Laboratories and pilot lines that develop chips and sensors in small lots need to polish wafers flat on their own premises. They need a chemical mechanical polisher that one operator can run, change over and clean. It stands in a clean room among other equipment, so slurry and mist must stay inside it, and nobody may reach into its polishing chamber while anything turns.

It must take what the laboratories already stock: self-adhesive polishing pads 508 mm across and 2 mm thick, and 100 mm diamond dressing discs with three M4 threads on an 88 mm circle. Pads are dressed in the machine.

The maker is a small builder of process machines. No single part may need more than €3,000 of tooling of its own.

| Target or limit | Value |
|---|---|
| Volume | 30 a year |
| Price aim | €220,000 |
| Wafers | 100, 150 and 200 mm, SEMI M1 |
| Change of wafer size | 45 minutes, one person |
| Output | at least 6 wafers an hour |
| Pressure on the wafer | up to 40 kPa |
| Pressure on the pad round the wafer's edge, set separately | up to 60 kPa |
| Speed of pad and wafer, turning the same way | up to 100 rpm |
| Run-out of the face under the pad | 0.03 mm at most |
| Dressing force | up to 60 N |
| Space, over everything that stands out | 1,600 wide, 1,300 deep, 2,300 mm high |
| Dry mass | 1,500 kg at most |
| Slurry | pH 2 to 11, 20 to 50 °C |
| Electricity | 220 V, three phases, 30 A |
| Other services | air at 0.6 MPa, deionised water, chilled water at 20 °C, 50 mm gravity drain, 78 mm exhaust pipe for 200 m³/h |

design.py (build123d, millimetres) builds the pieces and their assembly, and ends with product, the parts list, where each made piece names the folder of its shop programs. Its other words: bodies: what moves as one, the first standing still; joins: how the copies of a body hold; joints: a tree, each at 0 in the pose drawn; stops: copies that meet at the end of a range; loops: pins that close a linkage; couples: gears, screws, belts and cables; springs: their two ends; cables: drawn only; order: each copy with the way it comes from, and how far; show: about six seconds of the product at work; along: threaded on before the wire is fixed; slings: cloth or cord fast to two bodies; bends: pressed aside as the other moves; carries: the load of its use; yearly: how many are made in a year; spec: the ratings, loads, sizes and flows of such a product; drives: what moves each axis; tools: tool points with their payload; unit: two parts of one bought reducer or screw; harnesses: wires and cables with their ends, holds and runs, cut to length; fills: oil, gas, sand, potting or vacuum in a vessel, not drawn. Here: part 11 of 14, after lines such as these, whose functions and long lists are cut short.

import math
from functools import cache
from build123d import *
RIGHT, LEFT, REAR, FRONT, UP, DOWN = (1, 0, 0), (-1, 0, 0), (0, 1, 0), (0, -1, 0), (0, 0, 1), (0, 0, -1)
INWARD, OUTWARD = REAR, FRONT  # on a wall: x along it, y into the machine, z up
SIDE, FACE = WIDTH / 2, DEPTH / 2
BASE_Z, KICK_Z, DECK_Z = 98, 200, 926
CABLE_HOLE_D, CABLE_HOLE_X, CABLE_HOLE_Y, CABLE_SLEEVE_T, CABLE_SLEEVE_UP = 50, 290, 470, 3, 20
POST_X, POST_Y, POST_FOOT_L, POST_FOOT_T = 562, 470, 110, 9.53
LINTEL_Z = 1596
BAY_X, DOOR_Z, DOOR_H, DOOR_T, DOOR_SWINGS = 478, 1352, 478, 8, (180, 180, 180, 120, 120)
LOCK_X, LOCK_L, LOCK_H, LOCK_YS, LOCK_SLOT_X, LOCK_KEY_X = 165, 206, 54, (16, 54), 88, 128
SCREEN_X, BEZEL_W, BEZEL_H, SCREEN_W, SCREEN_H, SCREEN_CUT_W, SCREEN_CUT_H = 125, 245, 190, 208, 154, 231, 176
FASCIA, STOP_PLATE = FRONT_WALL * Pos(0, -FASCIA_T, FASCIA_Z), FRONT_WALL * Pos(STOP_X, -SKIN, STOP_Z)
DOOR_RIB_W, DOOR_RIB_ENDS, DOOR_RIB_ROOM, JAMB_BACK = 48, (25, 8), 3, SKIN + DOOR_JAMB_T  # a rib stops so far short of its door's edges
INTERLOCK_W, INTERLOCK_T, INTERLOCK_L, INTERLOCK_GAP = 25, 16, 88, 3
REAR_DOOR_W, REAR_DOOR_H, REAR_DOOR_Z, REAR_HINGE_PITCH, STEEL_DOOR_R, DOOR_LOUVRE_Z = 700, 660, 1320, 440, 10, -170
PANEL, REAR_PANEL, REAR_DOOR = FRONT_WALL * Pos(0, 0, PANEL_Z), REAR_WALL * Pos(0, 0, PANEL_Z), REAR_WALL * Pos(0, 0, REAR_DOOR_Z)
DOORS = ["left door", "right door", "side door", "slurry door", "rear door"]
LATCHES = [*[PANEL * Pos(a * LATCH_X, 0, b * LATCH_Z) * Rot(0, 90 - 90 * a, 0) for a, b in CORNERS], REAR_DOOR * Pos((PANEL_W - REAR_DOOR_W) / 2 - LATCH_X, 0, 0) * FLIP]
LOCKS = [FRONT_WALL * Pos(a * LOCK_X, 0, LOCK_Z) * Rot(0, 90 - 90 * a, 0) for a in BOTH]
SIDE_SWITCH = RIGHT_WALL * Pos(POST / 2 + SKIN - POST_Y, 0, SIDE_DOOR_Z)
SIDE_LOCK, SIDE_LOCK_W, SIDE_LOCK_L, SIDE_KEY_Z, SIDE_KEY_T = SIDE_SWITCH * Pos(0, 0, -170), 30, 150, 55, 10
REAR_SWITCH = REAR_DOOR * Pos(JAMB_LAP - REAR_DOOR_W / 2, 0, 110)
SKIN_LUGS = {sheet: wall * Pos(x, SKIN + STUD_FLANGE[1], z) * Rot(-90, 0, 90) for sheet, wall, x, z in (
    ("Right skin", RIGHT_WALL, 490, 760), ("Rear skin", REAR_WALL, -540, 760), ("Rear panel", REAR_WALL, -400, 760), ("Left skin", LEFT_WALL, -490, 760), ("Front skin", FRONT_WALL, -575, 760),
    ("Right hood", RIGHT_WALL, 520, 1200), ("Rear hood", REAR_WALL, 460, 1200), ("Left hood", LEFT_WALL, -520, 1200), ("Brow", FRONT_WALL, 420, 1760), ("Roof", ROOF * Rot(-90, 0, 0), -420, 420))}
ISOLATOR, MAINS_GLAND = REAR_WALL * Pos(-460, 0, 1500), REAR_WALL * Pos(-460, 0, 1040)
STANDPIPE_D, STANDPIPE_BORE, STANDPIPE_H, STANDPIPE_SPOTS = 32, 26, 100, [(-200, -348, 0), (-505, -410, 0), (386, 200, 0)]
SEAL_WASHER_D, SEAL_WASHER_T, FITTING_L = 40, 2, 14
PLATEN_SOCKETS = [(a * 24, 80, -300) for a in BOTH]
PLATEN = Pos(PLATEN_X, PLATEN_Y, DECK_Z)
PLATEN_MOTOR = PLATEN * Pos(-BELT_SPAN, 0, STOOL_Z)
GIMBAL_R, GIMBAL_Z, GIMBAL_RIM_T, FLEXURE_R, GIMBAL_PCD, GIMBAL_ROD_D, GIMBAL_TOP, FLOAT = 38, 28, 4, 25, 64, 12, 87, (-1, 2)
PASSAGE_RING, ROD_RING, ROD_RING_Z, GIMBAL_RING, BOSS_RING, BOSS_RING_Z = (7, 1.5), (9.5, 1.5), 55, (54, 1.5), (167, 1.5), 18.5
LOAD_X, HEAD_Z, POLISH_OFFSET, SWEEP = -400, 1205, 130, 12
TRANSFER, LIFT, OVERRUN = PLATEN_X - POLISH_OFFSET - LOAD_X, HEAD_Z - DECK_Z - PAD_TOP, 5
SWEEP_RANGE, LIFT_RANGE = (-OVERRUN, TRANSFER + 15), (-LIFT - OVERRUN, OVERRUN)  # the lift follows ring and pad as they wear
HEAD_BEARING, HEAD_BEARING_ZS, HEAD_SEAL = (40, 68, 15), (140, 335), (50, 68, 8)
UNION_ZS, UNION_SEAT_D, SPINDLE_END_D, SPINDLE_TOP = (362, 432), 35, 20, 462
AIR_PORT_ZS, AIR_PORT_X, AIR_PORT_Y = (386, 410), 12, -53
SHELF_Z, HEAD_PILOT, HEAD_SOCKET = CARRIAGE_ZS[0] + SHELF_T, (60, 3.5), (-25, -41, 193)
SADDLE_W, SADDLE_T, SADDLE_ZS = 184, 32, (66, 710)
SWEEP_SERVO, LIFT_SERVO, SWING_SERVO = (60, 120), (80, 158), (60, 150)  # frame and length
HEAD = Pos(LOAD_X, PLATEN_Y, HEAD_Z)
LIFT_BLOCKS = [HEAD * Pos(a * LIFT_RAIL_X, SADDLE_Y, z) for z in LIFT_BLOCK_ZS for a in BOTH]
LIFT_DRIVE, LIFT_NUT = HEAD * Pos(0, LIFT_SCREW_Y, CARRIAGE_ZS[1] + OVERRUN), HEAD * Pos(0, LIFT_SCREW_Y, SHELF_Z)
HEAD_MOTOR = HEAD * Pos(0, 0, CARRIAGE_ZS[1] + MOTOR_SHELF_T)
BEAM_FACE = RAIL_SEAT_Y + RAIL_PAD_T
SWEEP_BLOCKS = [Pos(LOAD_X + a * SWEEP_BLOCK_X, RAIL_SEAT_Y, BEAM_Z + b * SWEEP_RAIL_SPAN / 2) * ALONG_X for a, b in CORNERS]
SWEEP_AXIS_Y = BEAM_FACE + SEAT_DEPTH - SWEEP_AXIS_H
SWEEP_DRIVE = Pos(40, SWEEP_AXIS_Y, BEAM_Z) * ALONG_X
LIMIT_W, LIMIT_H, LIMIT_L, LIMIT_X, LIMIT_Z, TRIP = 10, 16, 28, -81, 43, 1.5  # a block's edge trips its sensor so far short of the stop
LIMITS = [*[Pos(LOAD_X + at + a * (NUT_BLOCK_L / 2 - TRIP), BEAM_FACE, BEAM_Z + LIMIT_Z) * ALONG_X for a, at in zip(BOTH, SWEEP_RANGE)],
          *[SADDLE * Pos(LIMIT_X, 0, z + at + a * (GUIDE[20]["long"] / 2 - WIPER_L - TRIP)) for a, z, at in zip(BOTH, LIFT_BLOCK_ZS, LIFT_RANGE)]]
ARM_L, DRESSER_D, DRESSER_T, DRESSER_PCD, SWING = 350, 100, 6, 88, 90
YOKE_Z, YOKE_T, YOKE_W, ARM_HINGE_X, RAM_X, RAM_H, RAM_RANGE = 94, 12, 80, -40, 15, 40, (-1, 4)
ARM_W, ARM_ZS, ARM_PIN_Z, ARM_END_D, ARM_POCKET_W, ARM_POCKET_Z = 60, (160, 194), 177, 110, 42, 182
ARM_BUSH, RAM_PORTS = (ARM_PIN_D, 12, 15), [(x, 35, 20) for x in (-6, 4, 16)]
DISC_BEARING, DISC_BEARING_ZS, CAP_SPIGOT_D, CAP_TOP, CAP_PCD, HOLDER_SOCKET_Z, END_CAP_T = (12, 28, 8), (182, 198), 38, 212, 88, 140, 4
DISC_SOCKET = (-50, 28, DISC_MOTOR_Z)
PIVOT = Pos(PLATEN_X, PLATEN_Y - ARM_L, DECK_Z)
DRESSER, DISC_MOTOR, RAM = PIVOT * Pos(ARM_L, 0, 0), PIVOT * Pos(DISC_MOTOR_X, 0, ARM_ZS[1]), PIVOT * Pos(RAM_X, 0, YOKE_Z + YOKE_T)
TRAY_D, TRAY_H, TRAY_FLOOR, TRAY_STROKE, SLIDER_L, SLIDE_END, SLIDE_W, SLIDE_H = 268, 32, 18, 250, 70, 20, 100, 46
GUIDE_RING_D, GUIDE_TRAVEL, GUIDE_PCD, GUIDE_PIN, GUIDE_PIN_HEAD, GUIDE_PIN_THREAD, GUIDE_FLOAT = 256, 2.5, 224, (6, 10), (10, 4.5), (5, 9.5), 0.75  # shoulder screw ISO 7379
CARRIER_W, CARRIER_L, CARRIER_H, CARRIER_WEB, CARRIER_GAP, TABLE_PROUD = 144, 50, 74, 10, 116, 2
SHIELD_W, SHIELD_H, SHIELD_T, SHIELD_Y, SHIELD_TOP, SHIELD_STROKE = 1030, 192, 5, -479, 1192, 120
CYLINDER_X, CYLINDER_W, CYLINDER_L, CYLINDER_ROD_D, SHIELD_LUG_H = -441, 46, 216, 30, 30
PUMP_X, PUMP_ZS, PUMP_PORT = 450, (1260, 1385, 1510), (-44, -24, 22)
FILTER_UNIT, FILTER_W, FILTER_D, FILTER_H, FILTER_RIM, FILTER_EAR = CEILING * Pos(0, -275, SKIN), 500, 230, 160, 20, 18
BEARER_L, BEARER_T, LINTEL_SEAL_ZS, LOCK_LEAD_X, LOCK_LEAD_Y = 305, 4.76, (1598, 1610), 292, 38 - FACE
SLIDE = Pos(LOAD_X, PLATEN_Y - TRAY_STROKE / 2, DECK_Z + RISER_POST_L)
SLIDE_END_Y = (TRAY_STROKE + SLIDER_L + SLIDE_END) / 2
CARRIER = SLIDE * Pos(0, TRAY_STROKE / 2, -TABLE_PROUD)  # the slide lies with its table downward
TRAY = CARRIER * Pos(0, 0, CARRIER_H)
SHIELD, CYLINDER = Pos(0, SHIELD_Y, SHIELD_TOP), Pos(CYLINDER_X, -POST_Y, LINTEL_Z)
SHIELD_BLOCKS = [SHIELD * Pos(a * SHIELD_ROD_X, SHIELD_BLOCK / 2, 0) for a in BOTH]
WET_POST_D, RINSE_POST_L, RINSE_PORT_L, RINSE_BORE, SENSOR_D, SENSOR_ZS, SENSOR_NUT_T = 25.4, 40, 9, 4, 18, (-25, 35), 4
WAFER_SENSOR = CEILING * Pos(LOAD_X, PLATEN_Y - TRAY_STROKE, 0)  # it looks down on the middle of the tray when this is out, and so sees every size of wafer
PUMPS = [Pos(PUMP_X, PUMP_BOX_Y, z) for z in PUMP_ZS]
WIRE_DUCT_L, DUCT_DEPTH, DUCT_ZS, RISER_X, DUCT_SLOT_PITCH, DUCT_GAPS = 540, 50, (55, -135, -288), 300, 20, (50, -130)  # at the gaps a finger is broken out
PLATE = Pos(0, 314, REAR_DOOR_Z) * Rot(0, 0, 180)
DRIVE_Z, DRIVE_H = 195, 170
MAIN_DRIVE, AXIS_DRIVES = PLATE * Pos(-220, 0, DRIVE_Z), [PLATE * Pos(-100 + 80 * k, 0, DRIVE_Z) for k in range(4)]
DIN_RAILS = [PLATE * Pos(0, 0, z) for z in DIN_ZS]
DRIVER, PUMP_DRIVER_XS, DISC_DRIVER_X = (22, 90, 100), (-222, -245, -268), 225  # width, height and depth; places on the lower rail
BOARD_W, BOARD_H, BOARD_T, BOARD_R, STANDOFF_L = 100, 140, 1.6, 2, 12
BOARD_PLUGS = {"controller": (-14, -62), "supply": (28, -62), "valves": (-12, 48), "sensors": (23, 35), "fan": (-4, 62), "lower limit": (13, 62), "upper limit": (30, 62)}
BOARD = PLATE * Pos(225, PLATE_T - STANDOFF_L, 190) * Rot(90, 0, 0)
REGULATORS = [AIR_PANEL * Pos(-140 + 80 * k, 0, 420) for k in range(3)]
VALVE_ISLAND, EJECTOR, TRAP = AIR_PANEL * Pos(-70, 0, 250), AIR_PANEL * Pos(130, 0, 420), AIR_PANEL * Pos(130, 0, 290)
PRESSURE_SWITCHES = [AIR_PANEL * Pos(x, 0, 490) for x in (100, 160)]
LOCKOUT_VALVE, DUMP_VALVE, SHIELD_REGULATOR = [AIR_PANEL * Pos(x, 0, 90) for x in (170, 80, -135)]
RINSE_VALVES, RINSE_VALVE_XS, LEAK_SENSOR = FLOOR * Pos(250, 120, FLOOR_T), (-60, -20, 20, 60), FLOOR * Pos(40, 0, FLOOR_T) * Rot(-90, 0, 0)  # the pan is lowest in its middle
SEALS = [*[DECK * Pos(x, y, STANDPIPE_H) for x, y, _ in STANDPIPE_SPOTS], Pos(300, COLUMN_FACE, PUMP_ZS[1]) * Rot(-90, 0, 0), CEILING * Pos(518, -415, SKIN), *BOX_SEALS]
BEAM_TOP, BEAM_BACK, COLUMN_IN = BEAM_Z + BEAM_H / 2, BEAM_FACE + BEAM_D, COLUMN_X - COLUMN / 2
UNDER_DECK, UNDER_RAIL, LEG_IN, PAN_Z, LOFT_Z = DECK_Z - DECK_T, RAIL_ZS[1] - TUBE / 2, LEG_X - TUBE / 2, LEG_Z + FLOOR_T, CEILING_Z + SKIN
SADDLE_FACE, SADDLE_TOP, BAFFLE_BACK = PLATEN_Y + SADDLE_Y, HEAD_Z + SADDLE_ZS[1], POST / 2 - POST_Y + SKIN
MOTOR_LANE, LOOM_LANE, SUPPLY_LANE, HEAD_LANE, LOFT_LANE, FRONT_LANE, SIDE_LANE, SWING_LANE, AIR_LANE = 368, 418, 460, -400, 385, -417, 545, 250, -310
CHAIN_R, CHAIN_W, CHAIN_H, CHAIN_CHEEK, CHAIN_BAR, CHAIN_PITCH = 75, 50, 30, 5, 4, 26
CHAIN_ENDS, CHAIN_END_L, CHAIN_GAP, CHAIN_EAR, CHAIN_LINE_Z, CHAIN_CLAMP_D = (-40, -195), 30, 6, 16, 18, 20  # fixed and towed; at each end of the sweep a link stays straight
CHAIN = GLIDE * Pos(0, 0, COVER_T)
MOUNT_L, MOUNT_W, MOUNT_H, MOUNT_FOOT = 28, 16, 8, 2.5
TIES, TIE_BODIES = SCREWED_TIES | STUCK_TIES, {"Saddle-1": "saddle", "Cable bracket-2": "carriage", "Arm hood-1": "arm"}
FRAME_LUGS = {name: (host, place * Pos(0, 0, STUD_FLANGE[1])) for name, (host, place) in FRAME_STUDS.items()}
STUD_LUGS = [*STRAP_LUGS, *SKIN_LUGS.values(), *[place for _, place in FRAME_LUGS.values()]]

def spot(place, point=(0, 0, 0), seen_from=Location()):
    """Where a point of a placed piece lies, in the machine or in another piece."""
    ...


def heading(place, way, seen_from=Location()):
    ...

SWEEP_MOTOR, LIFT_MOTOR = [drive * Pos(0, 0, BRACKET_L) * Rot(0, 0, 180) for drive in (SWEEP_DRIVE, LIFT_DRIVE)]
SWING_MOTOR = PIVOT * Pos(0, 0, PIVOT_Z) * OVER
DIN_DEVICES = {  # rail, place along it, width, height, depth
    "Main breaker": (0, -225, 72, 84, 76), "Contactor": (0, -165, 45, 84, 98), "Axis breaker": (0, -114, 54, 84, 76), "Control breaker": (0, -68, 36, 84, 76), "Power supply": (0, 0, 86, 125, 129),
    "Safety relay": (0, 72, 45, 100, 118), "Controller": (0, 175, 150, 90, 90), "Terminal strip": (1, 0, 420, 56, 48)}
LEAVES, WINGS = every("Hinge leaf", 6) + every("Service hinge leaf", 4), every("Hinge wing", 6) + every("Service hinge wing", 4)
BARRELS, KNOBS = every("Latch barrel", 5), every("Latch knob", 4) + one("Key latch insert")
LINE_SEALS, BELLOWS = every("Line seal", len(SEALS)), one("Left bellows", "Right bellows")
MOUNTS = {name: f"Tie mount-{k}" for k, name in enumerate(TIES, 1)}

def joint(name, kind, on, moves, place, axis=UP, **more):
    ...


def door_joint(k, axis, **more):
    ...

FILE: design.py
JOINTS = [
    joint("platen", "hinge", "frame", "platen", PLATEN, DOWN),
    joint("platen motor", "hinge", "frame", "platen motor", PLATEN_MOTOR, DOWN),
    joint("sweep", "slide", "frame", "saddle", SWEEP_BLOCKS[0], range=list(SWEEP_RANGE)),
    joint("sweep screw", "hinge", "frame", "sweep screw", SWEEP_DRIVE, DOWN),
    joint("lift", "slide", "saddle", "carriage", LIFT_BLOCKS[0], range=list(LIFT_RANGE), after={"sweep": TRANSFER}),
    joint("lift screw", "hinge", "saddle", "lift screw", LIFT_DRIVE, DOWN),
    joint("head", "hinge", "carriage", "head", HEAD * Pos(0, 0, HEAD_BEARING_ZS[0]), DOWN),
    joint("ring float", "slide", "head", "ring", HEAD * Pos(0, 0, ROD_RING_Z), range=list(FLOAT), holds_by="load"),
    joint("conditioner swing", "hinge", "frame", "yoke", PIVOT, range=[0, SWING], after={"conditioner lift": RAM_RANGE[1]}),
    joint("conditioner lift", "slide", "yoke", "ram", RAM * Pos(0, 0, RAM_H), range=list(RAM_RANGE)),
    joint("conditioner arm", "hinge", "yoke", "arm", PIVOT * Pos(ARM_HINGE_X, 0, ARM_PIN_Z), FRONT),
    joint("disc", "hinge", "arm", "disc", DRESSER * Pos(0, 0, DISC_BEARING_ZS[1]), DOWN),
    joint("disc motor", "hinge", "arm", "disc motor", DISC_MOTOR, DOWN),
    joint("tray", "slide", "frame", "tray", CARRIER * Pos(0, 0, SLIDE_H / 2 + TABLE_PROUD), FRONT, range=[0, TRAY_STROKE]),
    joint("guide ring", "slide", "tray", "guide ring", TRAY * Pos(0, 0, TRAY_FLOOR + GUIDE_PIN[1] / 2), range=[-GUIDE_TRAVEL, 0]),
    joint("shield", "slide", "frame", "shield", SHIELD_BLOCKS[0], range=[0, SHIELD_STROKE]),
    door_joint(0, UP, holds_by=["Magnet catch-1", "Strike clip-1"]),
    door_joint(1, UP, holds_by=["Magnet catch-2", "Strike clip-2"]),
    door_joint(2, UP, holds_by=["Side door switch-1", "Side door magnet-1"]),
    door_joint(3, UP, holds_by=["Door magnet-1", "Slurry door-1"]),
    door_joint(4, UP, holds_by="hand", after={"latch 5": 90}),
    joint("access panel", "slide", "frame", "access panel", PANEL, OUTWARD, range=[0, 150], comes_out=True, after={f"latch {k}": 90 for k in range(1, 5)}),
    *[joint(f"latch {k}", "hinge", "access panel" if k < 5 else "rear door", f"latch {k}", LATCHES[k - 1], INWARD, range=[0, 90], holds_by=[BARRELS[k - 1], KNOBS[k - 1]]) for k in range(1, 6)],
]
END_STOPS = [
    ("sweep", SWEEP_RANGE[0], "Sweep block-1", "Buffer-1"), ("sweep", SWEEP_RANGE[1], "Sweep block-2", "Buffer-2"),
    ("lift", LIFT_RANGE[0], "Lift block-1", "Buffer-5"), ("lift", LIFT_RANGE[1], "Lift plate-1", "Lift bracket-1"),
    ("ring float", FLOAT[0], "Outer clamp ring-1", "Head housing-1"), ("ring float", FLOAT[1], "Head base-1", "Inner clamp ring-1"),
    *[("conditioner lift", at, "Load cylinder rod-1", "Load cylinder case-1") for at in RAM_RANGE],
    *[("tray", at, "Tray slider-1", "Tray slide-1") for at in (0, TRAY_STROKE)],
    ("guide ring", -GUIDE_TRAVEL, "Guide ring-1", "Wafer tray-1"), ("guide ring", 0, "Guide ring-1", "Guide pin-1"),
    *[("shield", at, "Shield cylinder rod-1", "Shield cylinder case-1") for at in (0, SHIELD_STROKE)],
    ("left door", 0, "Strike clip-1", "Magnet catch-1"), ("right door", 0, "Strike clip-2", "Magnet catch-2"), ("side door", 0, "Side door-1", "Right hood-1"),
    ("slurry door", 0, "Slurry door-1", "Slurry door jamb-1"), ("rear door", 0, "Rear door-1", "Rear door jamb-1"), ("access panel", 0, "Access panel-1", "Panel jamb-1"),
    *[(door, DOOR_SWINGS[k], WINGS[2 * k], LEAVES[2 * k]) for k, door in enumerate(DOORS)],
]


# ---------------------------------------------------------------- harnesses

WIRE_D = {0.25: 1.45, 0.34: 1.56, 0.5: 1.72, 0.75: 2.33, 1.5: 2.99, 4: 4.2, 6: 4.78}  # by mm2
PLUGS = {"M8": (30, 11), "M12": (40, 15), "M17": (52, 21), "M23": (64, 28), "D-sub": (34, 15), "RJ45": (22, 13), "USB-A": (24, 8), "pluggable": (10, 15), "JST": (3, 6),
         "IDC": (4.5, 6), "ferrule": (5, 0), "ring": (11, 0)}  # how far each stands out of its socket, and across
BEND_MARGIN, SWEEP_FULLNESS = 1.25, 0.7
EARTH, FOUR_COLOURS = "green-yellow", ("brown", "white", "blue", "black")  # pins 1 to 4 of an M8 or M12 cordset
COLOURS = "white brown green yellow grey pink blue red black violet grey-pink red-blue white-green brown-green white-yellow yellow-brown white-grey".split()  # DIN 47100


def listed(vector, digits=1):
    return [round(v, digits) + 0.0 for v in Vector(vector)]


def mouth(place, point=(0, 0, 0), way=UP):
    """Where a socket or port of a placed piece lies, and the way out of it."""
    return spot(place, point), heading(place, way)


def bent_way(start, finish, corners, radius):
    """Length and points of a line that leaves two places (point, way out): in one sweep, or round the corners in bends of that radius."""
    (a, out_a), (b, out_b) = start, finish
    if not corners:
        handles = [p + out * (q - p).length * SWEEP_FULLNESS / (1 + max(0, out.dot((q - p).normalized()))) for p, out, q in ((a, out_a, b), (b, out_b, a))]
        curve = Edge.make_bezier(a, *handles, b)
        return curve.length, [curve @ share for share in (0.25, 0.5, 0.75) if curve.length > 1.03 * (b - a).length]
    spots = [a, a + out_a, *map(Vector, corners), b + out_b, b]
    for _ in range(12):
        for k, after, at, out in ((1, 2, a, out_a), (-2, -3, b, out_b)):
            turn = math.radians(min(out.get_angle(spots[after] - spots[k]), 120))
            spots[k] = at + out * (2 + radius * math.tan(turn / 2))
    legs = [q - p for p, q in zip(spots, spots[1:])]
    turns = [math.radians(p.get_angle(q)) for p, q in zip(legs, legs[1:])]
    reaches = [0, *[radius * math.tan(turn / 2) for turn in turns], 0]
    length, points = sum(leg.length for leg in legs), []
    for k, turn in enumerate(turns, 1):
        if turn > 0.15:
            reach = reaches[k] * min(1, *[legs[i].length / (reaches[i] + reaches[i + 1]) for i in (k - 1, k)])
            before, behind = legs[k - 1].normalized(), legs[k].normalized()
            length -= reach * (2 - turn / math.tan(turn / 2))
            points += [spots[k] - before * reach, spots[k] + (behind - before).normalized() * reach * math.tan(turn / 4), spots[k] + behind * reach]
    kept = [a]
    for point in points:
        if min((point - kept[-1]).length, (point - b).length) > 10:
            kept.append(point)
    return length, kept[1:]


class Harness:
    """Ends, holds, the runs between them, and the lines that find their way through these. A run passes a hold the way that the hold points, unless it leads straight back."""

    def __init__(self, name, after=None):
        self.name, self.after, self.ends, self.holds, self.exits, self.runs, self.lines, self.wires, self.cables = name, after, {}, {}, {}, [], [], [], []

    def end(self, name, on, by, at, out, **more):
        stands, across = PLUGS.get(by.split()[0], (0, 0))
        at, out, side = Vector(at), Vector(out), Vector(more.get("exit", (0, 0, 0)))
        self.exits[name] = (at + out * 0.6 * stands + side * across / 2, side) if "exit" in more else (at + out * stands, out)
        self.ends[name] = {**({"on": on} if on else {}), "by": by, "at": listed(at), "along" if by in ("strip", "splice") else "out": listed(out, 3), **more}
        return name

    def board(self, plug, ref, **more):
        self.exits[plug] = tuple(map(Vector, mouth(BOARD, (*BOARD_PLUGS[plug], BOARD_T + 20))))
        self.ends[plug] = {"board": "Interface board-1", "ref": ref, **more}
        return plug

    def stud(self, name, place, way=None):
        number = next(k for k, lug in enumerate(STUD_LUGS, 1) if lug is place)
        return self.end(name, f"Earth stud-{number}", "ring M5", spot(place), way or heading(place, RIGHT), row=heading(place, UP))

    def port(self, name, on, place, point=(0, 0, FITTING_L), way=UP, **more):
        return self.end(name, on, "fitting", *mouth(place, point, way), **more)

    def hold(self, name, at, along, **more):
        self.holds[name] = {"at": listed(at), "along": listed(along, 3), **more}
        return name

    def seal(self, k, way=UP):
        return self.hold(f"seal{k}", *mouth(SEALS[k - 1], (0, 0, -4.5), way), by=f"Line seal-{k}")

    def run(self, *via, **words):
        """Ends and holds in turn; between them the corners round which the fitter leads it."""
        stations = [k for k, item in enumerate(via) if isinstance(item, str)]
        self.runs += [(via[i], via[k], via[i + 1:k], words) for i, k in zip(stations, stations[1:])]

    def wire(self, net, a, b, mm2, colour, amps=0):
        self.wires.append([net, a, b, f"{mm2} mm2 {colour}", amps])
        self.lines.append((a.split(".")[0], b.split(".")[0], WIRE_D[mm2], 2))

    def cable(self, kind, d, a, b, cores=(), **more):
        self.cables.append({"kind": kind, "d": d, "from": a, "to": b, **({"cores": [[net, str(p), str(q), *rest] for net, p, q, *rest in cores]} if cores else {}), **more})
        self.lines.append((a, b, d, 5 if "screened" in kind else 4 if "Cat" in kind or "USB" in kind else 3))

    def hose(self, kind, d, a, *way):
        """A hose between two ports; with a way between them, it is a run of its own."""
        self.cable(kind, d, a, way[-1])
        if len(way) > 1:
            self.run(a, *[item for item in way if item is not DIRECT])

    def between(self, a, b, came=None):
        """The runs that lead from a to b."""
        for k, run in enumerate(self.runs):
            if k != came and a in run[:2]:
                other = run[run[0] == a]
                if other == b:
                    return [k]
                if rest := self.between(other, b, k):
                    return [k, *rest]
        return []

    def bundles(self):
        """Each run's diameter, and the least radius of its middle."""
        members = [[] for _ in self.runs]
        for a, b, d, bend in self.lines:
            for k in self.between(a, b):
                members[k].append((d, d * bend))
        sizes = [sorted(d for d, _ in lines) for lines in members]
        across = [max(sum(ds[-2:]), 1.2 * math.hypot(*ds) * (len(ds) > 2)) for ds in sizes]
        return [(d, d / 2 + max(r for _, r in lines)) for d, lines in zip(across, members)]

    def written(self):
        bundles, holds, runs = self.bundles(), dict(self.holds), []
        for name, (_, place) in TIES.items():
            if sizes := [d for (d, _), run in zip(bundles, self.runs) if name in run[:2]]:
                holds[name] = {"tie": MOUNTS[name], "at": listed(spot(place, (0, 0, MOUNT_H + max(sizes) / 2 + 0.2))), "along": listed(heading(place, RIGHT))}
        for (a, b, way, words), (_, radius) in zip(self.runs, bundles):
            points, given = [item for item in way if isinstance(item, tuple)], [item for item in way if not isinstance(item, tuple)]
            if not words.keys() & {"dressed", "chain"}:
                start, finish = [self.exits.get(name) or (Vector(holds[name]["at"]), Vector(holds[name]["along"])) for name in (a, b)]
                if a in holds and not points and start[1].get_angle(finish[0] - start[0]) > 135:
                    start = start[0], -start[1]
                if "along" in (self.ends | holds)[b]:
                    finish = finish[0], -finish[1]
                length, points = bent_way(start, finish, points, max(BEND_MARGIN * radius, (finish[0] - start[0]).length / 8))
                given = given or [math.ceil(length - 0.05)]
            runs.append({"via": [a, *given, *map(listed, points), b], **words})
        for a, b, _, words in self.runs:
            if "chain" in words:
                holds[b] = {**holds[b], "along": holds[a]["along"]}
        return {"name": self.name, **({"after": self.after} if self.after else {}), "ends": self.ends, "holds": holds, "runs": runs, "wires": self.wires, "cables": self.cables}


# The terminal strip, from the right of the machine. Tier a of a way carries its own net, tier b the 24 V of its section, tier c 0 V.
# Field cables come to its lower side and the plate's wires to its upper; plug-in bridges join the ways of one net, and feed the fuses.
FUSES = {"+24V_CONTROLLER": 2, "+24V_SAFETY": 2, "SUPPLY": 3.15, "+24V_SCREEN": 1, "+24V_FILTER": 3.15, "+24V_DRIVES": 4, "+24V_INPUTS": 1, "+24V_REGULATORS": 1, "+24V_PUMPS": 5, "+24V_DISC": 5}  # amps; SUPPLY is the board's
WAYS = [*[("PE", 8.2)] * 5, ("+24V_FEED", 6.2), ("GND", 6.2), *[(net, 6.2) for net in FUSES]]  # net and width; each field cable adds its own
SIGNAL_WAY, TIERS, MAINS_DEPTH, CONTROL_DEPTH = 3.5, {"a": 26, "b": 19, "c": 12}, 14, 36
LANES, LANE_PITCH = 6, 7.5  # field cables lie side by side in their duct, in up to three layers
RAILS = {}  # the ways on whose tier b each 24 V net lies
PLATE_Y, DUCT_LEVELS = spot(PLATE)[1], [REAR_DOOR_Z + z for z in DUCT_ZS]
AIR_HOSE, WET_HOSE, SOFT_HOSE, PUMP_HOSE, DIRECT = "blue PU hose", "white PFA hose", "white PU hose", "white TPE pump hose", None
TIED, SLEEVED = {"cover": "ties"}, {"cover": "sleeve"}  # the sleeve is split, and is wrapped round when the lines are in


def way_of(net):
    return [name for name, _ in WAYS].index(net) + 1


def terminal(pin, side):
    """Where a clamp of the strip ("31a") lies, on its upper (1) or lower (-1) side."""
    _, _, width, height, _ = DIN_DEVICES["Terminal strip"]
    widths = [w for _, w in WAYS[:int(pin[:-1])]]
    return spot(DIN_RAILS[1], (sum(widths) - widths[-1] / 2 - width / 2, -TIERS[pin[-1]], side * height / 2))


def clamps(harness, name, on, pins, way, ducted=True):
    """An end of ferrules, in the clamps at those points. Wires that go on into a duct are gathered over its nearest slot."""
    middle = sum(map(Vector, pins.values()), Vector()) / len(pins)
    if ducted:
        middle.X = slot_near(middle.X)
    return harness.end(name, on, "ferrule", middle, way, pins={pin: listed(at) for pin, at in pins.items()})


def clamp_row(harness, name, on, place, height, side, depth, pitch, *rows):
    """The terminals on a device's top (1) or bottom (-1); further rows stand in front of the first."""
    pins = {pin: spot(place, ((k - (len(row.split()) - 1) / 2) * pitch, -depth - 9 * n, side * height / 2)) for n, row in enumerate(rows) for k, pin in enumerate(row.split())}
    return clamps(harness, name, on, pins, (0, 0, side), depth < DUCT_DEPTH)


def device_row(harness, name, device, side, depth, pitch, *rows, aside=0):
    rail, x, _, height, _ = DIN_DEVICES[device]
    return clamp_row(harness, name, f"{device}-1", DIN_RAILS[rail] * Pos(x + aside, 0, 0), height, side, depth, pitch, *rows)


def slot_near(x):
    return DUCT_SLOT_PITCH * round(x / DUCT_SLOT_PITCH)


def strip_top(harness, way, tier="a"):
    """A clamp on the strip's upper side; those under one slot of the duct are one end."""
    pin = f"{way if isinstance(way, int) else way_of(way)}{tier}"
    name = f"strip{(WIRE_DUCT_L // 2 - slot_near(terminal(pin, 1)[0])) // DUCT_SLOT_PITCH}"
    clamps(harness, name, "Terminal strip-1", {p: terminal(p, 1) for p in (*harness.ends.get(name, {}).get("pins", ()), pin)}, UP)
    return f"{name}.{pin}"


def field_cable(harness, kind, d, to, cores):
    """A cable that is stripped in the lowest duct, and whose cores go to ways of its own on the strip; each core is net, pin at the far end, colour and amps."""
    first, pins = len(WAYS) + 1, []
    signals = [net for net, *_ in cores if not net.startswith(("+24V", "GND"))]
    WAYS.extend((net, SIGNAL_WAY) for net in signals)
    for net, *_ in cores:
        if net in signals:
            pins.append(f"{first + signals.index(net)}a")
        elif not signals:
            pins.append(f"{way_of(cores[0][0])}{'c' if net == 'GND' else 'a'}")
        else:
            pins.append(f"{first}{'c' if net == 'GND' else 'b'}")
            RAILS.setdefault(net, []).append(first)
    start = clamps(harness, f"strip {to}", "Terminal strip-1", {pin: terminal(pin, -1) for pin in pins}, DOWN)
    harness.cable(kind, d, f"jacket {to}", to, [(net, k, *rest) for k, (net, *rest) in enumerate(cores, 1)])
    for k, (pin, (net, _, colour, amps)) in enumerate(zip(pins, cores), 1):
        harness.wire(net, f"{start}.{pin}", f"jacket {to}.{k}", float(kind.split()[0].split("x")[1]), colour, amps)


def sensor_cable(harness, to, supply, signal):
    field_cable(harness, "3x0.25 PUR cable", 4.3, to, [(supply, 1, "brown", 0.05), ("GND", 3, "blue", 0.05), (signal, 4, "black", 0.01)])  # IEC 60947-5-2 pins


def guard_cable(harness, k, to, coil=None):
    """The k-th contacts in both channels of the safety loop, and a lock's coil."""
    nets = [(f"GUARD_{channel}{k + n}", 0.05) for channel in "AB" for n in (0, 1)] + ([("+24V", 0.13), (coil, 0.13)] if coil else [])
    kind, d, colours = ("6x0.25 PUR cable", 5.8, COLOURS) if coil else ("4x0.34 PUR cable", 5, FOUR_COLOURS)
    field_cable(harness, kind, d, to, [(net, pin, colour, amps) for pin, ((net, amps), colour) in enumerate(zip(nets, colours), 1)])


def in_duct(k):
    return {"in": f"Wire duct-{k}", "dressed": True}


def comb(harness, duct, names, depth, side):
    """Leads those ends through their slots into a level duct, and along it to the right (1) or left (-1); gives the last breakout."""
    y, z, slots, last = PLATE_Y + depth, DUCT_LEVELS[duct - 1], {}, ()
    for name in names:
        slots.setdefault(slot_near(harness.exits[name][0].X), []).append(name)
    for x in sorted(slots, key=lambda x: side * x):
        branches = [(name, (x, y, z)) for name in slots[x]] + ([last] if last else [])
        if len(branches) == 1:
            last = branches[0]
            continue
        last = (harness.hold(f"duct{duct} at {x + side * DUCT_SLOT_PITCH}", (x + side * DUCT_SLOT_PITCH, y, z), (side, 0, 0)),)
        for branch in branches:
            harness.run(*branch, *last, dressed=True)
    return last[0]


def plate_loom(harness, depth, side):
    """Lays a harness in the two upper ducts, which its riser joins; gives the breakout at the riser's head."""
    x, y, (upper, lower), riser = side * RISER_X, PLATE_Y + depth, [REAR_DOOR_Z + z for z in DUCT_GAPS], in_duct(4 if side > 0 else 5)
    rows = [[name for name, end in harness.ends.items() if "at" in end and abs(end["at"][2] - z) < 70] for z in DUCT_LEVELS[:2]]
    head = harness.hold("riser", (x, y, upper + 30), UP)
    for duct, z in ((1, upper), (2, lower)):
        harness.run(comb(harness, duct, rows[duct - 1], depth, side), (x, y, z), head, **(riser if duct == 2 else {"dressed": True}))
    return head


def field_duct(harness, side, *wires):
    """Lays the field cables in the lowest duct, the longest at the bottom, out to the right (1) or left (-1); gives the breakout at its end."""
    level = DUCT_LEVELS[2]
    last = harness.hold("duct end", (side * WIRE_DUCT_L / 2, PLATE_Y + 19, level), (side, 0, 0))
    for k, name in enumerate(sorted((name for name in harness.ends if name.startswith("strip")), key=lambda name: side * harness.exits[name][0].X)):
        x, y, z = harness.exits[name][0].X, PLATE_Y + LANE_PITCH * (1 + k % LANES), level + LANE_PITCH * (k // LANES - 1.5)
        way = [(x, y, z)]
        if name not in wires:
            harness.run(name, (x, harness.exits[name][0].Y, level + 15), *way, name := harness.end(name.replace("strip", "jacket"), None, "strip", (x + side * DUCT_SLOT_PITCH, y, z), (-side, 0, 0)), dressed=True)
            way = []
        harness.run(name, *way, (side * (WIRE_DUCT_L / 2 - 50), y, z), last, **in_duct(3))
    return last


def servo_cable(harness, k, motor, amps, kind, brake=False):
    """One screened cable from axis drive k carries a motor's phases, its brake and the twisted, screened pair of its encoder."""
    drive = harness.end(f"{motor} drive", f"Axis drive-{k}", "pluggable 5.08 8", *mouth(AXIS_DRIVES[k - 1], (0, -114, DRIVE_H / 2)), row=RIGHT, fitted_in_place=True, keyed=f"coding pin {k}")
    cores = [("U", "black", amps), ("V", "brown", amps), ("W", "grey", amps), ("PE", EARTH, 0), ("DATA+", "white 0.25 mm2", 0.15), ("DATA-", "blue 0.25 mm2", 0.15),
             *[("BRAKE+", "red 0.34 mm2", 0.4), ("BRAKE-", "violet 0.34 mm2", 0.4)] * brake]
    harness.cable(f"4x0.75 screened orange {kind}", 9, drive, motor, [(net if net == "PE" else f"{motor.upper()}_{net}", pin, pin, *rest) for pin, (net, *rest) in enumerate(cores, 1)])
    return drive


def servo_socket(place, size):
    return mouth(place, (size[0] / 2 + 14, 0, size[1] - 35), RIGHT)


def driver_plug(harness, name, k, pins):
    x = (*PUMP_DRIVER_XS, DISC_DRIVER_X)[k - 1]
    return harness.end(name, f"Motor driver-{k}", f"pluggable 3.81 {pins}", *mouth(DIN_RAILS[1], (x, -66 if pins > 4 else -72, -DRIVER[1] / 2), DOWN), row=REAR, fitted_in_place=True, keyed=f"coding pin {k}", after="@electrical plate")


def island_port(harness, name, x, side):
    """A port on the valve island's top (1) or bottom (-1)."""
    return harness.port(name, "Valve island-1", VALVE_ISLAND, (x, -14, side * 40), (0, 0, side))


def right_loom():
    """Guards, fascia, loft and wet side: up the right column and over the beam, or down the deck's right hole."""
    h = Harness("Right loom", "@air panel")
    h.end("stop", None, "M12 4", STOP_PLUG, UP, mates="Front.stop plug", after="@front")
    h.end("side switch", "Side door switch-1", "M8 4", *mouth(SIDE_SWITCH, (14, 34, 44)))
    h.end("rear switch", "Rear door switch-1", "M12 4", *mouth(REAR_SWITCH, (-INTERLOCK_W / 2, JAMB_BACK + INTERLOCK_T / 2 + 0.5, -INTERLOCK_L / 2), DOWN), exit=FRONT, after="@rear hood")
    h.end("side lock", "Side door lock-1", "M12 8", *mouth(SIDE_LOCK, (SIDE_LOCK_W, 40, -15), RIGHT), exit=UP)
    for k, name in enumerate(("left lock", "right lock")):
        h.end(name, f"Door lock-{k + 1}", "M12 8", *mouth(LOCKS[k], (LOCK_L / 2, FACE + LOCK_LEAD_Y, 0), RIGHT), exit=UP, after="@front")
    h.end("buttons", None, "D-sub 25", BUTTON_PLUG, RIGHT, row=REAR, mates="Front.button plug", after="@front")
    h.end("screen power", "Screen case-1", "pluggable 5.08 2", *mouth(FASCIA, (SCREEN_X + 75, 40, -35), INWARD), row=RIGHT, after="@front")
    h.end("screen data", "Screen case-1", "D-sub 9", *mouth(FASCIA, (SCREEN_X + 25, 40, -35), INWARD), row=RIGHT, after="@front")
    h.end("filter unit", "Filter unit-1", "M12 4", *mouth(FILTER_UNIT, (FILTER_W / 2, 0, 30), RIGHT))
    h.end("wafer sensor", "Wafer sensor-1", "M12 4", *mouth(WAFER_SENSOR, (0, 0, SENSOR_ZS[1])), exit=FRONT)
    for k, name in enumerate(("left limit", "right limit")):
        h.end(name, f"Limit sensor-{k + 1}", "lead", *mouth(LIMITS[k], (0, -LIMIT_H / 2, LIMIT_L / 2)))
    h.end("rinse valves", "Rinse valves-1", "M12 4", *mouth(RINSE_VALVES, (0, 28, 20), REAR), exit=RIGHT)
    h.end("leak sensor", "Leak sensor-1", "lead", *mouth(LEAK_SENSOR, (0, -LIMIT_H / 2, LIMIT_L / 2)))
    h.end("level switch", None, "M8 4", LEVEL_PLUG, REAR, mates="Level switch lead.plug")

    frames = list(FRAME_LUGS)[len(SKIN_LUGS):]
    clamps(h, "strip earth", "Terminal strip-1", {f"{k}a": terminal(f"{k}a", -1) for k in (1, 2, 3)}, DOWN)
    for k, frame in enumerate(frames, 1):
        h.wire("PE", f"strip earth.{k}a", h.stud(frame, FRAME_LUGS[frame][1]) + ".1", 6, EARTH)
    field_cable(h, "2x0.5 cable", 5, "screen power", [("+24V_SCREEN", 1, "brown", 0.5), ("GND", 2, "blue", 0.5)])
    field_cable(h, "2x0.75 cable", 5.6, "filter unit", [("+24V_FILTER", 1, "brown", 1.7), ("GND", 3, "blue", 1.7)])
    field_cable(h, "3x0.25 screened twisted-pair cable", 5, "screen data", [("RS485_A", 1, "white", 0.05), ("RS485_B", 2, "brown", 0.05), ("GND", 5, "green", 0)])
    field_cable(h, "18x0.25 cable", 8.8, "buttons", [(net, pin, colour, amps) for pin, ((net, amps), colour) in enumerate(zip(BUTTON_NETS.items(), COLOURS), 1)])
    for name, signal in (("wafer sensor", "WAFER"), ("left limit", "SWEEP_LEFT"), ("right limit", "SWEEP_RIGHT")):
        sensor_cable(h, name, "+24V_INPUTS", signal)
    for k, (name, coil) in enumerate((("stop", None), ("rear switch", None), ("side switch", None), ("side lock", "LOAD13"), ("right lock", "LOAD2"), ("left lock", "LOAD2"))):
        guard_cable(h, k, name, coil)
    field_cable(h, "4x0.34 PUR cable", 5, "rinse valves", [("+24V", 1, "brown", 0.63), ("LOAD0", 2, "white", 0.21), ("LOAD1", 3, "blue", 0.21), ("LOAD14", 4, "black", 0.21)])
    sensor_cable(h, "leak sensor", "+24V", "SENSOR0")
    sensor_cable(h, "level switch", "+24V", "SENSOR1")

    over, loft, hole = BEAM_TOP + 32, LOFT_Z + 16, (CABLE_HOLE_X + 9, CABLE_HOLE_Y - 12)
    h.run(field_duct(h, 1, "strip earth"), 86, "right_entry", "column1", "column2", "beam1", (395, BEAM_BACK + 22, over - 6), "beam2", (LOFT_LANE, BEAM_FACE - 28, over), "beam3", (LOFT_LANE, BEAM_FACE - 22, loft + 6), "loft1", "loft2", "loft3", "loft4", "loft5", "loft6", **SLEEVED)
    h.run("column1", (400, 490, 1362), "rear switch")
    h.run("column2", "bridge")
    h.run("column2", "upper_frame")
    h.run("beam2", (365, BEAM_FACE - 22, over - 8), (350, BEAM_FACE - 16, 1854), "limits1", "limits2", "limits3", "limits4", "left limit")
    h.run("limits2", "right limit")
    h.run("loft2", "filter unit")
    h.run("loft3", (LOFT_LANE + 10, -415, loft), (518, -415, loft + 40), h.seal(5, DOWN), "side_door", "side lock")
    h.run("seal5", "side switch")
    h.run("loft3", (LOFT_LANE + 10, -470, loft), (500, -512, loft), (POST_X, -508, loft), "post1", "post2", "stop")
    for a, tie, lock in ((-1, "loft6", "left lock"), (1, "loft3", "right lock")):
        h.run(tie, (a * 278, -462, loft + 8), (a * 278, LOCK_LEAD_Y, loft + 8), (a * LOCK_LEAD_X, LOCK_LEAD_Y, LINTEL_Z + 22), lock)
    h.run("loft4", "screen power")
    h.run("loft4", "screen data")
    h.run("loft5", "buttons")
    h.run("loft6", "wafer sensor")
    h.run("right_entry", (322, 415, DUCT_LEVELS[2]), (*hole, 1000), (*hole, 850), (365, CABLE_HOLE_Y, 865), "wet1", dressed=True, **SLEEVED)
    h.run("wet1", (505, 460, 860), "wet2", "wet3", (490, 380, PAN_Z + 40), "wet4", "wet5", "leak sensor")
    h.run("wet1", (472, CABLE_HOLE_Y, 860), (LEVEL_PLUG[0] + 2, 450, LEVEL_PLUG[2]), "level switch")
    h.run("wet2", "base_frame")
    h.run("wet4", "rinse valves")
    return h

def head_lines(h):
    """From the drives, the board and the air panel through the energy chain to the saddle, and through the lift loop to the carriage."""
    h.end("lift", "Lift motor case-1", "M17 8", *servo_socket(LIFT_MOTOR, LIFT_SERVO), exit=REAR, keyed="insert turned to code 1")
    h.end("head", "Head motor case-1", "M17 8", *mouth(HEAD_MOTOR, HEAD_SOCKET, FRONT), exit=RIGHT, keyed="insert turned to code 2")
    h.run(servo_cable(h, 3, "lift", 4.2, "chain cable", brake=True), "feed1")
    h.run(servo_cable(h, 4, "head", 4.2, "robot cable"), "feed1")
    for k, plug in enumerate(("lower limit", "upper limit")):
        h.run(h.board(plug, f"J{k + 5}", fitted_in_place=True, keyed=f"coding pin {k + 1}"), (h.exits[plug][0].X, BEAM_BACK + 20, h.exits[plug][0].Z), (h.exits[plug][0].X, BEAM_BACK + 20, 1690), "feed2")
        h.run("saddle_left", (*LIFT_PLUGS[k][:2], SADDLE_TOP + 12), h.end(f"{plug} sensor", None, "M8 4", LIFT_PLUGS[k], UP, mates=f"Lift limit leads.{plug} plug", body="saddle", keyed="marker sleeve"))
        h.cable("3x0.25 PUR chain cable", 4.3, plug, f"{plug} sensor", [("+24V", 1, 1, "brown", 0.03), (f"SENSOR{k + 10}", 2, 4, "black", 0.01), ("GND", 3, 3, "blue", 0.03)])
    for a, name, source in ((1, "wafer air", h.port("trap outlet", "Water trap-1", TRAP, (27, -27, 0), RIGHT)), (-1, "ring air", island_port(h, "ring valve", -90, -1))):
        h.hose(AIR_HOSE, 6, source, h.port(name, "Air union case-1", HEAD, (a * AIR_PORT_X, AIR_PORT_Y, UNION_ZS[1])))
        h.run("shelf", name)
    fixed = h.hold("chain foot", spot(CHAIN, (CHAIN_ENDS[0], CHAIN_R, CHAIN_LINE_Z)), RIGHT, by="Chain anchor-1")
    towed = h.hold("chain head", spot(CHAIN, (CHAIN_ENDS[1], -CHAIN_R, CHAIN_LINE_Z)), LEFT, by="Energy chain-1")
    h.run("head_air1", "left hole")
    h.run("head_air1", "head_air2", "feed3")
    h.run("feed1", "feed2", "feed3", (HEAD_LANE, BEAM_BACK + 19, BEAM_TOP + 26), fixed, **SLEEVED)
    h.run(fixed, round(math.pi * CHAIN_R - sum(CHAIN_ENDS)), towed, chain=True, **{"in": "Energy chain-1"})
    h.run(towed, (LOAD_X - 82, 238, BEAM_TOP + 18), "saddle_left", "lift")
    h.run(towed, (LOAD_X - 80, 243, BEAM_TOP + 20), (LOAD_X - 80, 133, BEAM_TOP + 20), "saddle_middle", "saddle_right", **TIED)
    h.run("saddle_right", (-130, SADDLE_FACE + SADDLE_T / 2, 1928), (-130, -111, 1924), "mast", cover="spiral")
    h.run("mast", "head")
    h.run("mast", spot(HEAD, (20, AIR_PORT_Y - 5, 670)), "shelf", **TIED)


def chamber_lines(h):
    """Through two standpipes to the tray, the shield and, by the swing loop, the conditioner."""
    def reeds(name, on, at, out, *signals, **more):
        h.end(name, on, "M8 4", at, out, **more)
        field_cable(h, f"{len(signals) + 1}x0.25 PUR robot cable", 4, name, [("+24V", 1, "brown", 0.02), *[(f"SENSOR{k}", pin, colour, 0.01) for k, pin, colour in zip(signals, (4, 2), ("black", "white"))]])
        return name

    def tube(name, valve_x, on, place, point, way):
        h.hose(AIR_HOSE, 6 if name == "shield up" else 4, island_port(h, f"{name} valve", valve_x, -1), h.port(name, on, place, point, way))
        return name

    tray = [(-SLIDE_W / 2, -SLIDE_END_Y - 2, z) for z in (12, 23, 34)]
    shield = [(0, CYLINDER_W / 2, z) for z in (-205, -190, -110, -50)]
    h.hose(AIR_HOSE, 6, h.port("regulator outlet", "Shield regulator-1", SHIELD_REGULATOR, (-25, -22, 0), LEFT), h.port("shield down", "Shield cylinder case-1", CYLINDER, shield[3], REAR))
    h.hose(AIR_HOSE, 4, h.port("regulator through", "Shield regulator-1", SHIELD_REGULATOR, (25, -22, 0), RIGHT), h.port("shield pilot", "Shield cylinder case-1", CYLINDER, shield[0], REAR))
    h.run("left3", (-500, -280, 755), (-506, -410, 755), "leg2", h.seal(2), "shield1", "shield2", "shield3", **TIED)
    for name in (tube("tray out", -35, "Tray slide-1", SLIDE, tray[0], LEFT), tube("tray in", -20, "Tray slide-1", SLIDE, tray[1], LEFT), reeds("tray reeds", "Tray slide-1", *mouth(SLIDE, tray[2], LEFT), 5, 6)):
        h.run("seal2", name)
    for name in ("shield pilot", tube("shield up", -50, "Shield cylinder case-1", CYLINDER, shield[1], REAR), reeds("shield reeds", "Shield cylinder case-1", *mouth(CYLINDER, shield[2], REAR), 7, 8, exit=LEFT), "shield down"):
        level = h.exits[name][0].Z
        h.run("shield2" if level < 1440 else "shield3", (-535, -420, level), (-470, -418, level), name)
    for k, name in enumerate(("shield up valve", "tray out valve", "tray in valve")):
        h.run(name, (h.exits[name][0].X - 15, -405, 345 - 8 * k), (-505, -410, 345 - 8 * k), "leg1")
    h.run("regulator outlet", (-505, -410, 280), "leg1")
    h.run("regulator through", (-335, -420, 300), (-505, -415, 310), "leg1")
    h.run("leg1", "leg2", **SLEEVED)

    h.end("disc", "Disc motor case-1", "M17 8", *mouth(DISC_MOTOR, DISC_SOCKET, REAR), exit=LEFT, fitted_in_place=True)
    cores = [("U", "black", 3.3), ("V", "brown", 3.3), ("W", "grey", 3.3), *[(net, f"{colour} 0.14 mm2", 0.02) for net, colour in (("5V", "red"), ("0V", "blue"), ("HALL1", "white"), ("HALL2", "green"), ("HALL3", "yellow"))]]
    h.cable("3x0.75 screened PUR robot cable", 6.8, driver_plug(h, "disc driver", 4, 8), "disc", [(f"DISC_{net}", pin, pin, *rest) for pin, (net, *rest) in enumerate(cores, 1)])
    h.run("disc driver", "left hole")
    h.run("front2", (-270, -335, 770), (*STANDPIPE_SPOTS[0][:2], 765), "conditioner2", h.seal(1))
    h.run("conditioner1", "conditioner2")
    h.run("seal1", (*STANDPIPE_SPOTS[0][:2], 1125), "arm", cover="grey sleeve")
    h.run("arm", "disc")
    for name in (tube("arm down", 45, "Load cylinder case-1", RAM, RAM_PORTS[0], UP), tube("arm up", 60, "Load cylinder case-1", RAM, RAM_PORTS[1], UP)):
        h.run("arm", (h.exits[name][0].X + 55, -352, 1130), (h.exits[name][0].X + 55, -352, 1085), name)
    h.run("arm", (112, -352, 1130), (112, -360, 1060), reeds("load reed", "Load cylinder case-1", *mouth(RAM, RAM_PORTS[2]), 9, exit=RIGHT))
    for k, name in enumerate(("arm down valve", "arm up valve")):
        h.run(name, (h.exits[name][0].X, -405, 355), (-195 + 8 * k, -400, 560), "conditioner1")


def left_loom():
    """Air panel, chamber and head: down the deck's left hole and along the rails, and up the left column."""
    h = Harness("Left loom", "@air panel")
    h.hold("left hole", (-CABLE_HOLE_X, CABLE_HOLE_Y, DECK_Z), DOWN)
    h.end("valve island", "Valve island-1", "D-sub 15", *mouth(VALVE_ISLAND, (-100, -14, 0), LEFT), row=UP)
    field_cable(h, "12x0.25 cable", 7.5, "valve island", [("+24V", 15, COLOURS[10], 0.42), *[(f"LOAD{k + 3}", k + 1, COLOURS[k], 0.04) for k in range(10)]])
    for k, name in enumerate(("air switch", "vacuum switch")):
        h.run("front3", h.end(name, f"Pressure switch-{k + 1}", "M8 4", *mouth(PRESSURE_SWITCHES[k], (0, -30, 15)), keyed="marker sleeve"))
        sensor_cable(h, name, "+24V", f"SENSOR{k + 2}")
    h.end("dump valve", "Dump valve-1", "M12 4", *mouth(DUMP_VALVE, (0, -70, 15)))
    field_cable(h, "4x0.34 PUR cable", 5, "dump valve", [("+24V", 1, "brown", 0.03), ("DUMP", 2, "white", 0.09), ("GND", 3, "blue", 0.12), ("SENSOR4", 4, "black", 0.01)])
    chamber_lines(h)
    for k, (name, tie) in enumerate(zip(PRESSURES, ("front1", "front1", "front2"))):
        plug = h.end(f"{name.lower()} regulator", f"Pressure regulator-{k + 1}", "M12 4", *mouth(REGULATORS[k], (0, -25, 68)), keyed="marker sleeve")
        h.run(tie, plug)
        field_cable(h, "4x0.25 screened cable", 5, plug, [("+24V_REGULATORS", 1, "brown", 0.13), (f"{name}_SET", 2, "white", 0.02), ("GND", 3, "blue", 0.13), (f"{name}_IS", 4, "black", 0.02)])
    head_lines(h)
    h.run(field_duct(h, -1), 89, "left_entry", "left hole", (-CABLE_HOLE_X, CABLE_HOLE_Y, 800), "left1", "left2", "left3", "front1", "front2", "front3", "panel_edge", **SLEEVED)
    h.run("panel_edge", (-50, -368, 610), (-50, -360, 467), "trap outlet")
    h.run("panel_edge", (-56, -380, 610), (-70, -400, 400), "dump valve")
    h.run("left3", (-SIDE_LANE - 10, -345, 765), "island1", "valve island")
    h.run("island1", (-SIDE_LANE, -350, 345), (-410, -344, 345), "ring valve")
    return h


def motor_cables():
    """Platen and swing go down the right column and through the deck; the sweep goes over the beam."""
    h = Harness("Motor cables", "@air panel")
    clamp_row(h, "platen drive", "Platen drive-1", MAIN_DRIVE * Pos(28, 0, 0), DRIVE_H, 1, 114, 10, "U V W PE")
    h.end("encoder input", "Platen drive-1", "D-sub 9", *mouth(MAIN_DRIVE, (-25, -114, DRIVE_H / 2)), row=RIGHT)
    for name, by, socket in zip(("platen", "encoder"), ("M23 6", "M23 12"), PLATEN_SOCKETS):
        h.run("platen3", h.end(name, "Platen motor case-1", by, *mouth(PLATEN_MOTOR, socket, REAR), exit=UP))
    h.cable("4x4 screened orange cable", 13, "platen drive", "platen", [("PLATEN_U", "U", 1, "black", 16), ("PLATEN_V", "V", 2, "brown", 16), ("PLATEN_W", "W", 6, "grey", 16), ("PE", "PE", 3, EARTH, 0)])
    h.cable("6x0.25 screened twisted-pair green cable", 7, "encoder input", "encoder",
            [(f"ENCODER_{net}", pin, pin, colour, 0.15) for pin, (net, colour) in enumerate(zip(("5V", "0V", "DATA+", "DATA-", "CLOCK+", "CLOCK-"), COLOURS), 1)])
    h.end("swing", "Swing motor case-1", "M17 8", *servo_socket(SWING_MOTOR, SWING_SERVO))
    h.end("sweep", "Sweep motor case-1", "M17 8", *servo_socket(SWEEP_MOTOR, SWEEP_SERVO))
    hole = CABLE_HOLE_X - 8, CABLE_HOLE_Y
    h.run("platen drive", (192, 428, 1722), (MOTOR_LANE, 430, 1722), "motors1")
    h.run("encoder input", (245, 428, 1690), (MOTOR_LANE - 6, 430, 1690), "motors1")
    h.run(servo_cable(h, 1, "swing", 1.1, "cable"), (100, 428, 1740), (MOTOR_LANE, 430, 1740), "motors1")
    h.run("motors1", "motors2", (*hole, 1080), (hole[0], hole[1] - 8, 780), "motors3", (215, 170, 776), "platen1", "platen2", (-311, 225, 800), (-311, 62, 840), "platen3", **TIED)
    h.run("motors3", (SWING_LANE, 215, 778), "swing1", (SWING_LANE, -215, 780), "swing2", "swing")
    h.run(servo_cable(h, 2, "sweep", 2.8, "cable"), (20, 428, 1700), "sweep1", "sweep2", (335, BEAM_BACK + 16, 1820), (335, BEAM_BACK + 22, BEAM_TOP + 32), "sweep3",
          (325, SWEEP_AXIS_Y + 10, BEAM_TOP + 40), (213, SWEEP_AXIS_Y, BEAM_TOP + 46), "sweep")
    return h


def pump_cables():
    """Laid before the plate goes in: under it, up behind it, and through the partition. Each has the slack to be plugged while its pump is out of the box."""
    h = Harness("Pump cables", LINE_SEALS[-1])
    h.run("pumps1", "pumps2", (305, 298, PUMP_ZS[1]), h.seal(4, DOWN), **TIED)
    for k, pump in enumerate(PUMPS, 1):
        driver, plug = driver_plug(h, f"driver {k}", k, 4), h.end(f"pump {k}", f"Slurry pump-{k}", "M8 4", *mouth(pump, (15, 76, 0), INWARD), exit=LEFT, keyed="marker sleeve")
        x, z = h.exits[driver][0].X, PUMP_ZS[k - 1]
        h.run(driver, (x, 386, 990), (x + 15, 288, 990), "pumps1")
        h.run("seal4", (296, 196, (z + 3 * PUMP_ZS[1]) / 4), (340, 196, z), (400, 240, z), plug)
        h.cable("4x0.34 PUR cable", 5, driver, plug, [(f"PUMP{k}_{net}", pin, pin, colour, 1.5) for pin, (net, colour) in enumerate(zip(("A+", "A-", "B+", "B-"), FOUR_COLOURS), 1)])
    return h


def supply_wiring():
    """The site's cable is clamped by the gland and tied twice; its earth core is the longest."""
    h = Harness("Supply", "@rear hood")
    y, (upper, lower) = PLATE_Y + CONTROL_DEPTH, [REAR_DOOR_Z + z for z in DUCT_GAPS]
    h.end("site", None, "open", (-SUPPLY_LANE, FACE + 120, 9), RIGHT)
    h.end("jacket", None, "strip", (SUPPLY_LANE, BEAM_BACK + 17, 1360), UP)
    for name, pins, z, way in (("isolator in", "135", -27, DOWN), ("isolator out", "246", 27, UP)):
        clamps(h, name, "Isolator-1", {pin: spot(ISOLATOR, (0, 26 + 13 * k, z)) for k, pin in enumerate(pins)}, way, False)
    device_row(h, "main breaker", "Main breaker", 1, CONTROL_DEPTH, 18, "1 3 5")
    earth, phases = strip_top(h, 1), list(zip(("L1", "L2", "L3"), "135", "246", ("brown", "black", "grey")))
    h.cable("4x6 rubber cable", 17, "site", "jacket", [*[(net, k, k, colour, 16) for k, (net, _, _, colour) in enumerate(phases, 1)], ("PE", 4, 4, EARTH, 0)])
    for k, (net, inlet, outlet, colour) in enumerate(phases, 1):
        h.wire(net, f"jacket.{k}", f"isolator in.{inlet}", 6, colour, 16)
        h.wire(f"1{net}", f"isolator out.{outlet}", f"main breaker.{inlet}", 6, "black", 16)
    h.wire("PE", "jacket.4", earth, 6, EARTH)
    h.run("site", *[(SUPPLY_LANE, FACE + 120, z) for z in (9, spot(MAINS_GLAND)[2])], h.hold("gland", *mouth(MAINS_GLAND, (0, -12, 0), INWARD), by="Mains gland-1"), (SUPPLY_LANE, BEAM_BACK + 17, 1040), "supply1", "supply2", "jacket")
    h.run("jacket", (SUPPLY_LANE, BEAM_BACK + 17, 1385), spot(ISOLATOR, (0, 39, -70)), "isolator in", dressed=True)
    h.run("jacket", (SUPPLY_LANE, BEAM_BACK + 17, 1400), (450, 465, 1450), (335, 465, 1495), "mains", dressed=True)
    h.run("isolator out", (410, 505, 1565), (330, 470, 1505), "mains", **SLEEVED)
    h.run("mains", (RISER_X, y, 1500), h.hold("riser", (RISER_X, y, upper + 30), DOWN), (RISER_X, y, upper), (220, y, upper), "main breaker", **in_duct(4))
    h.run("riser", (RISER_X, y - 10, lower), (200, y - 10, lower), earth.split(".")[0], **in_duct(4))
    return h
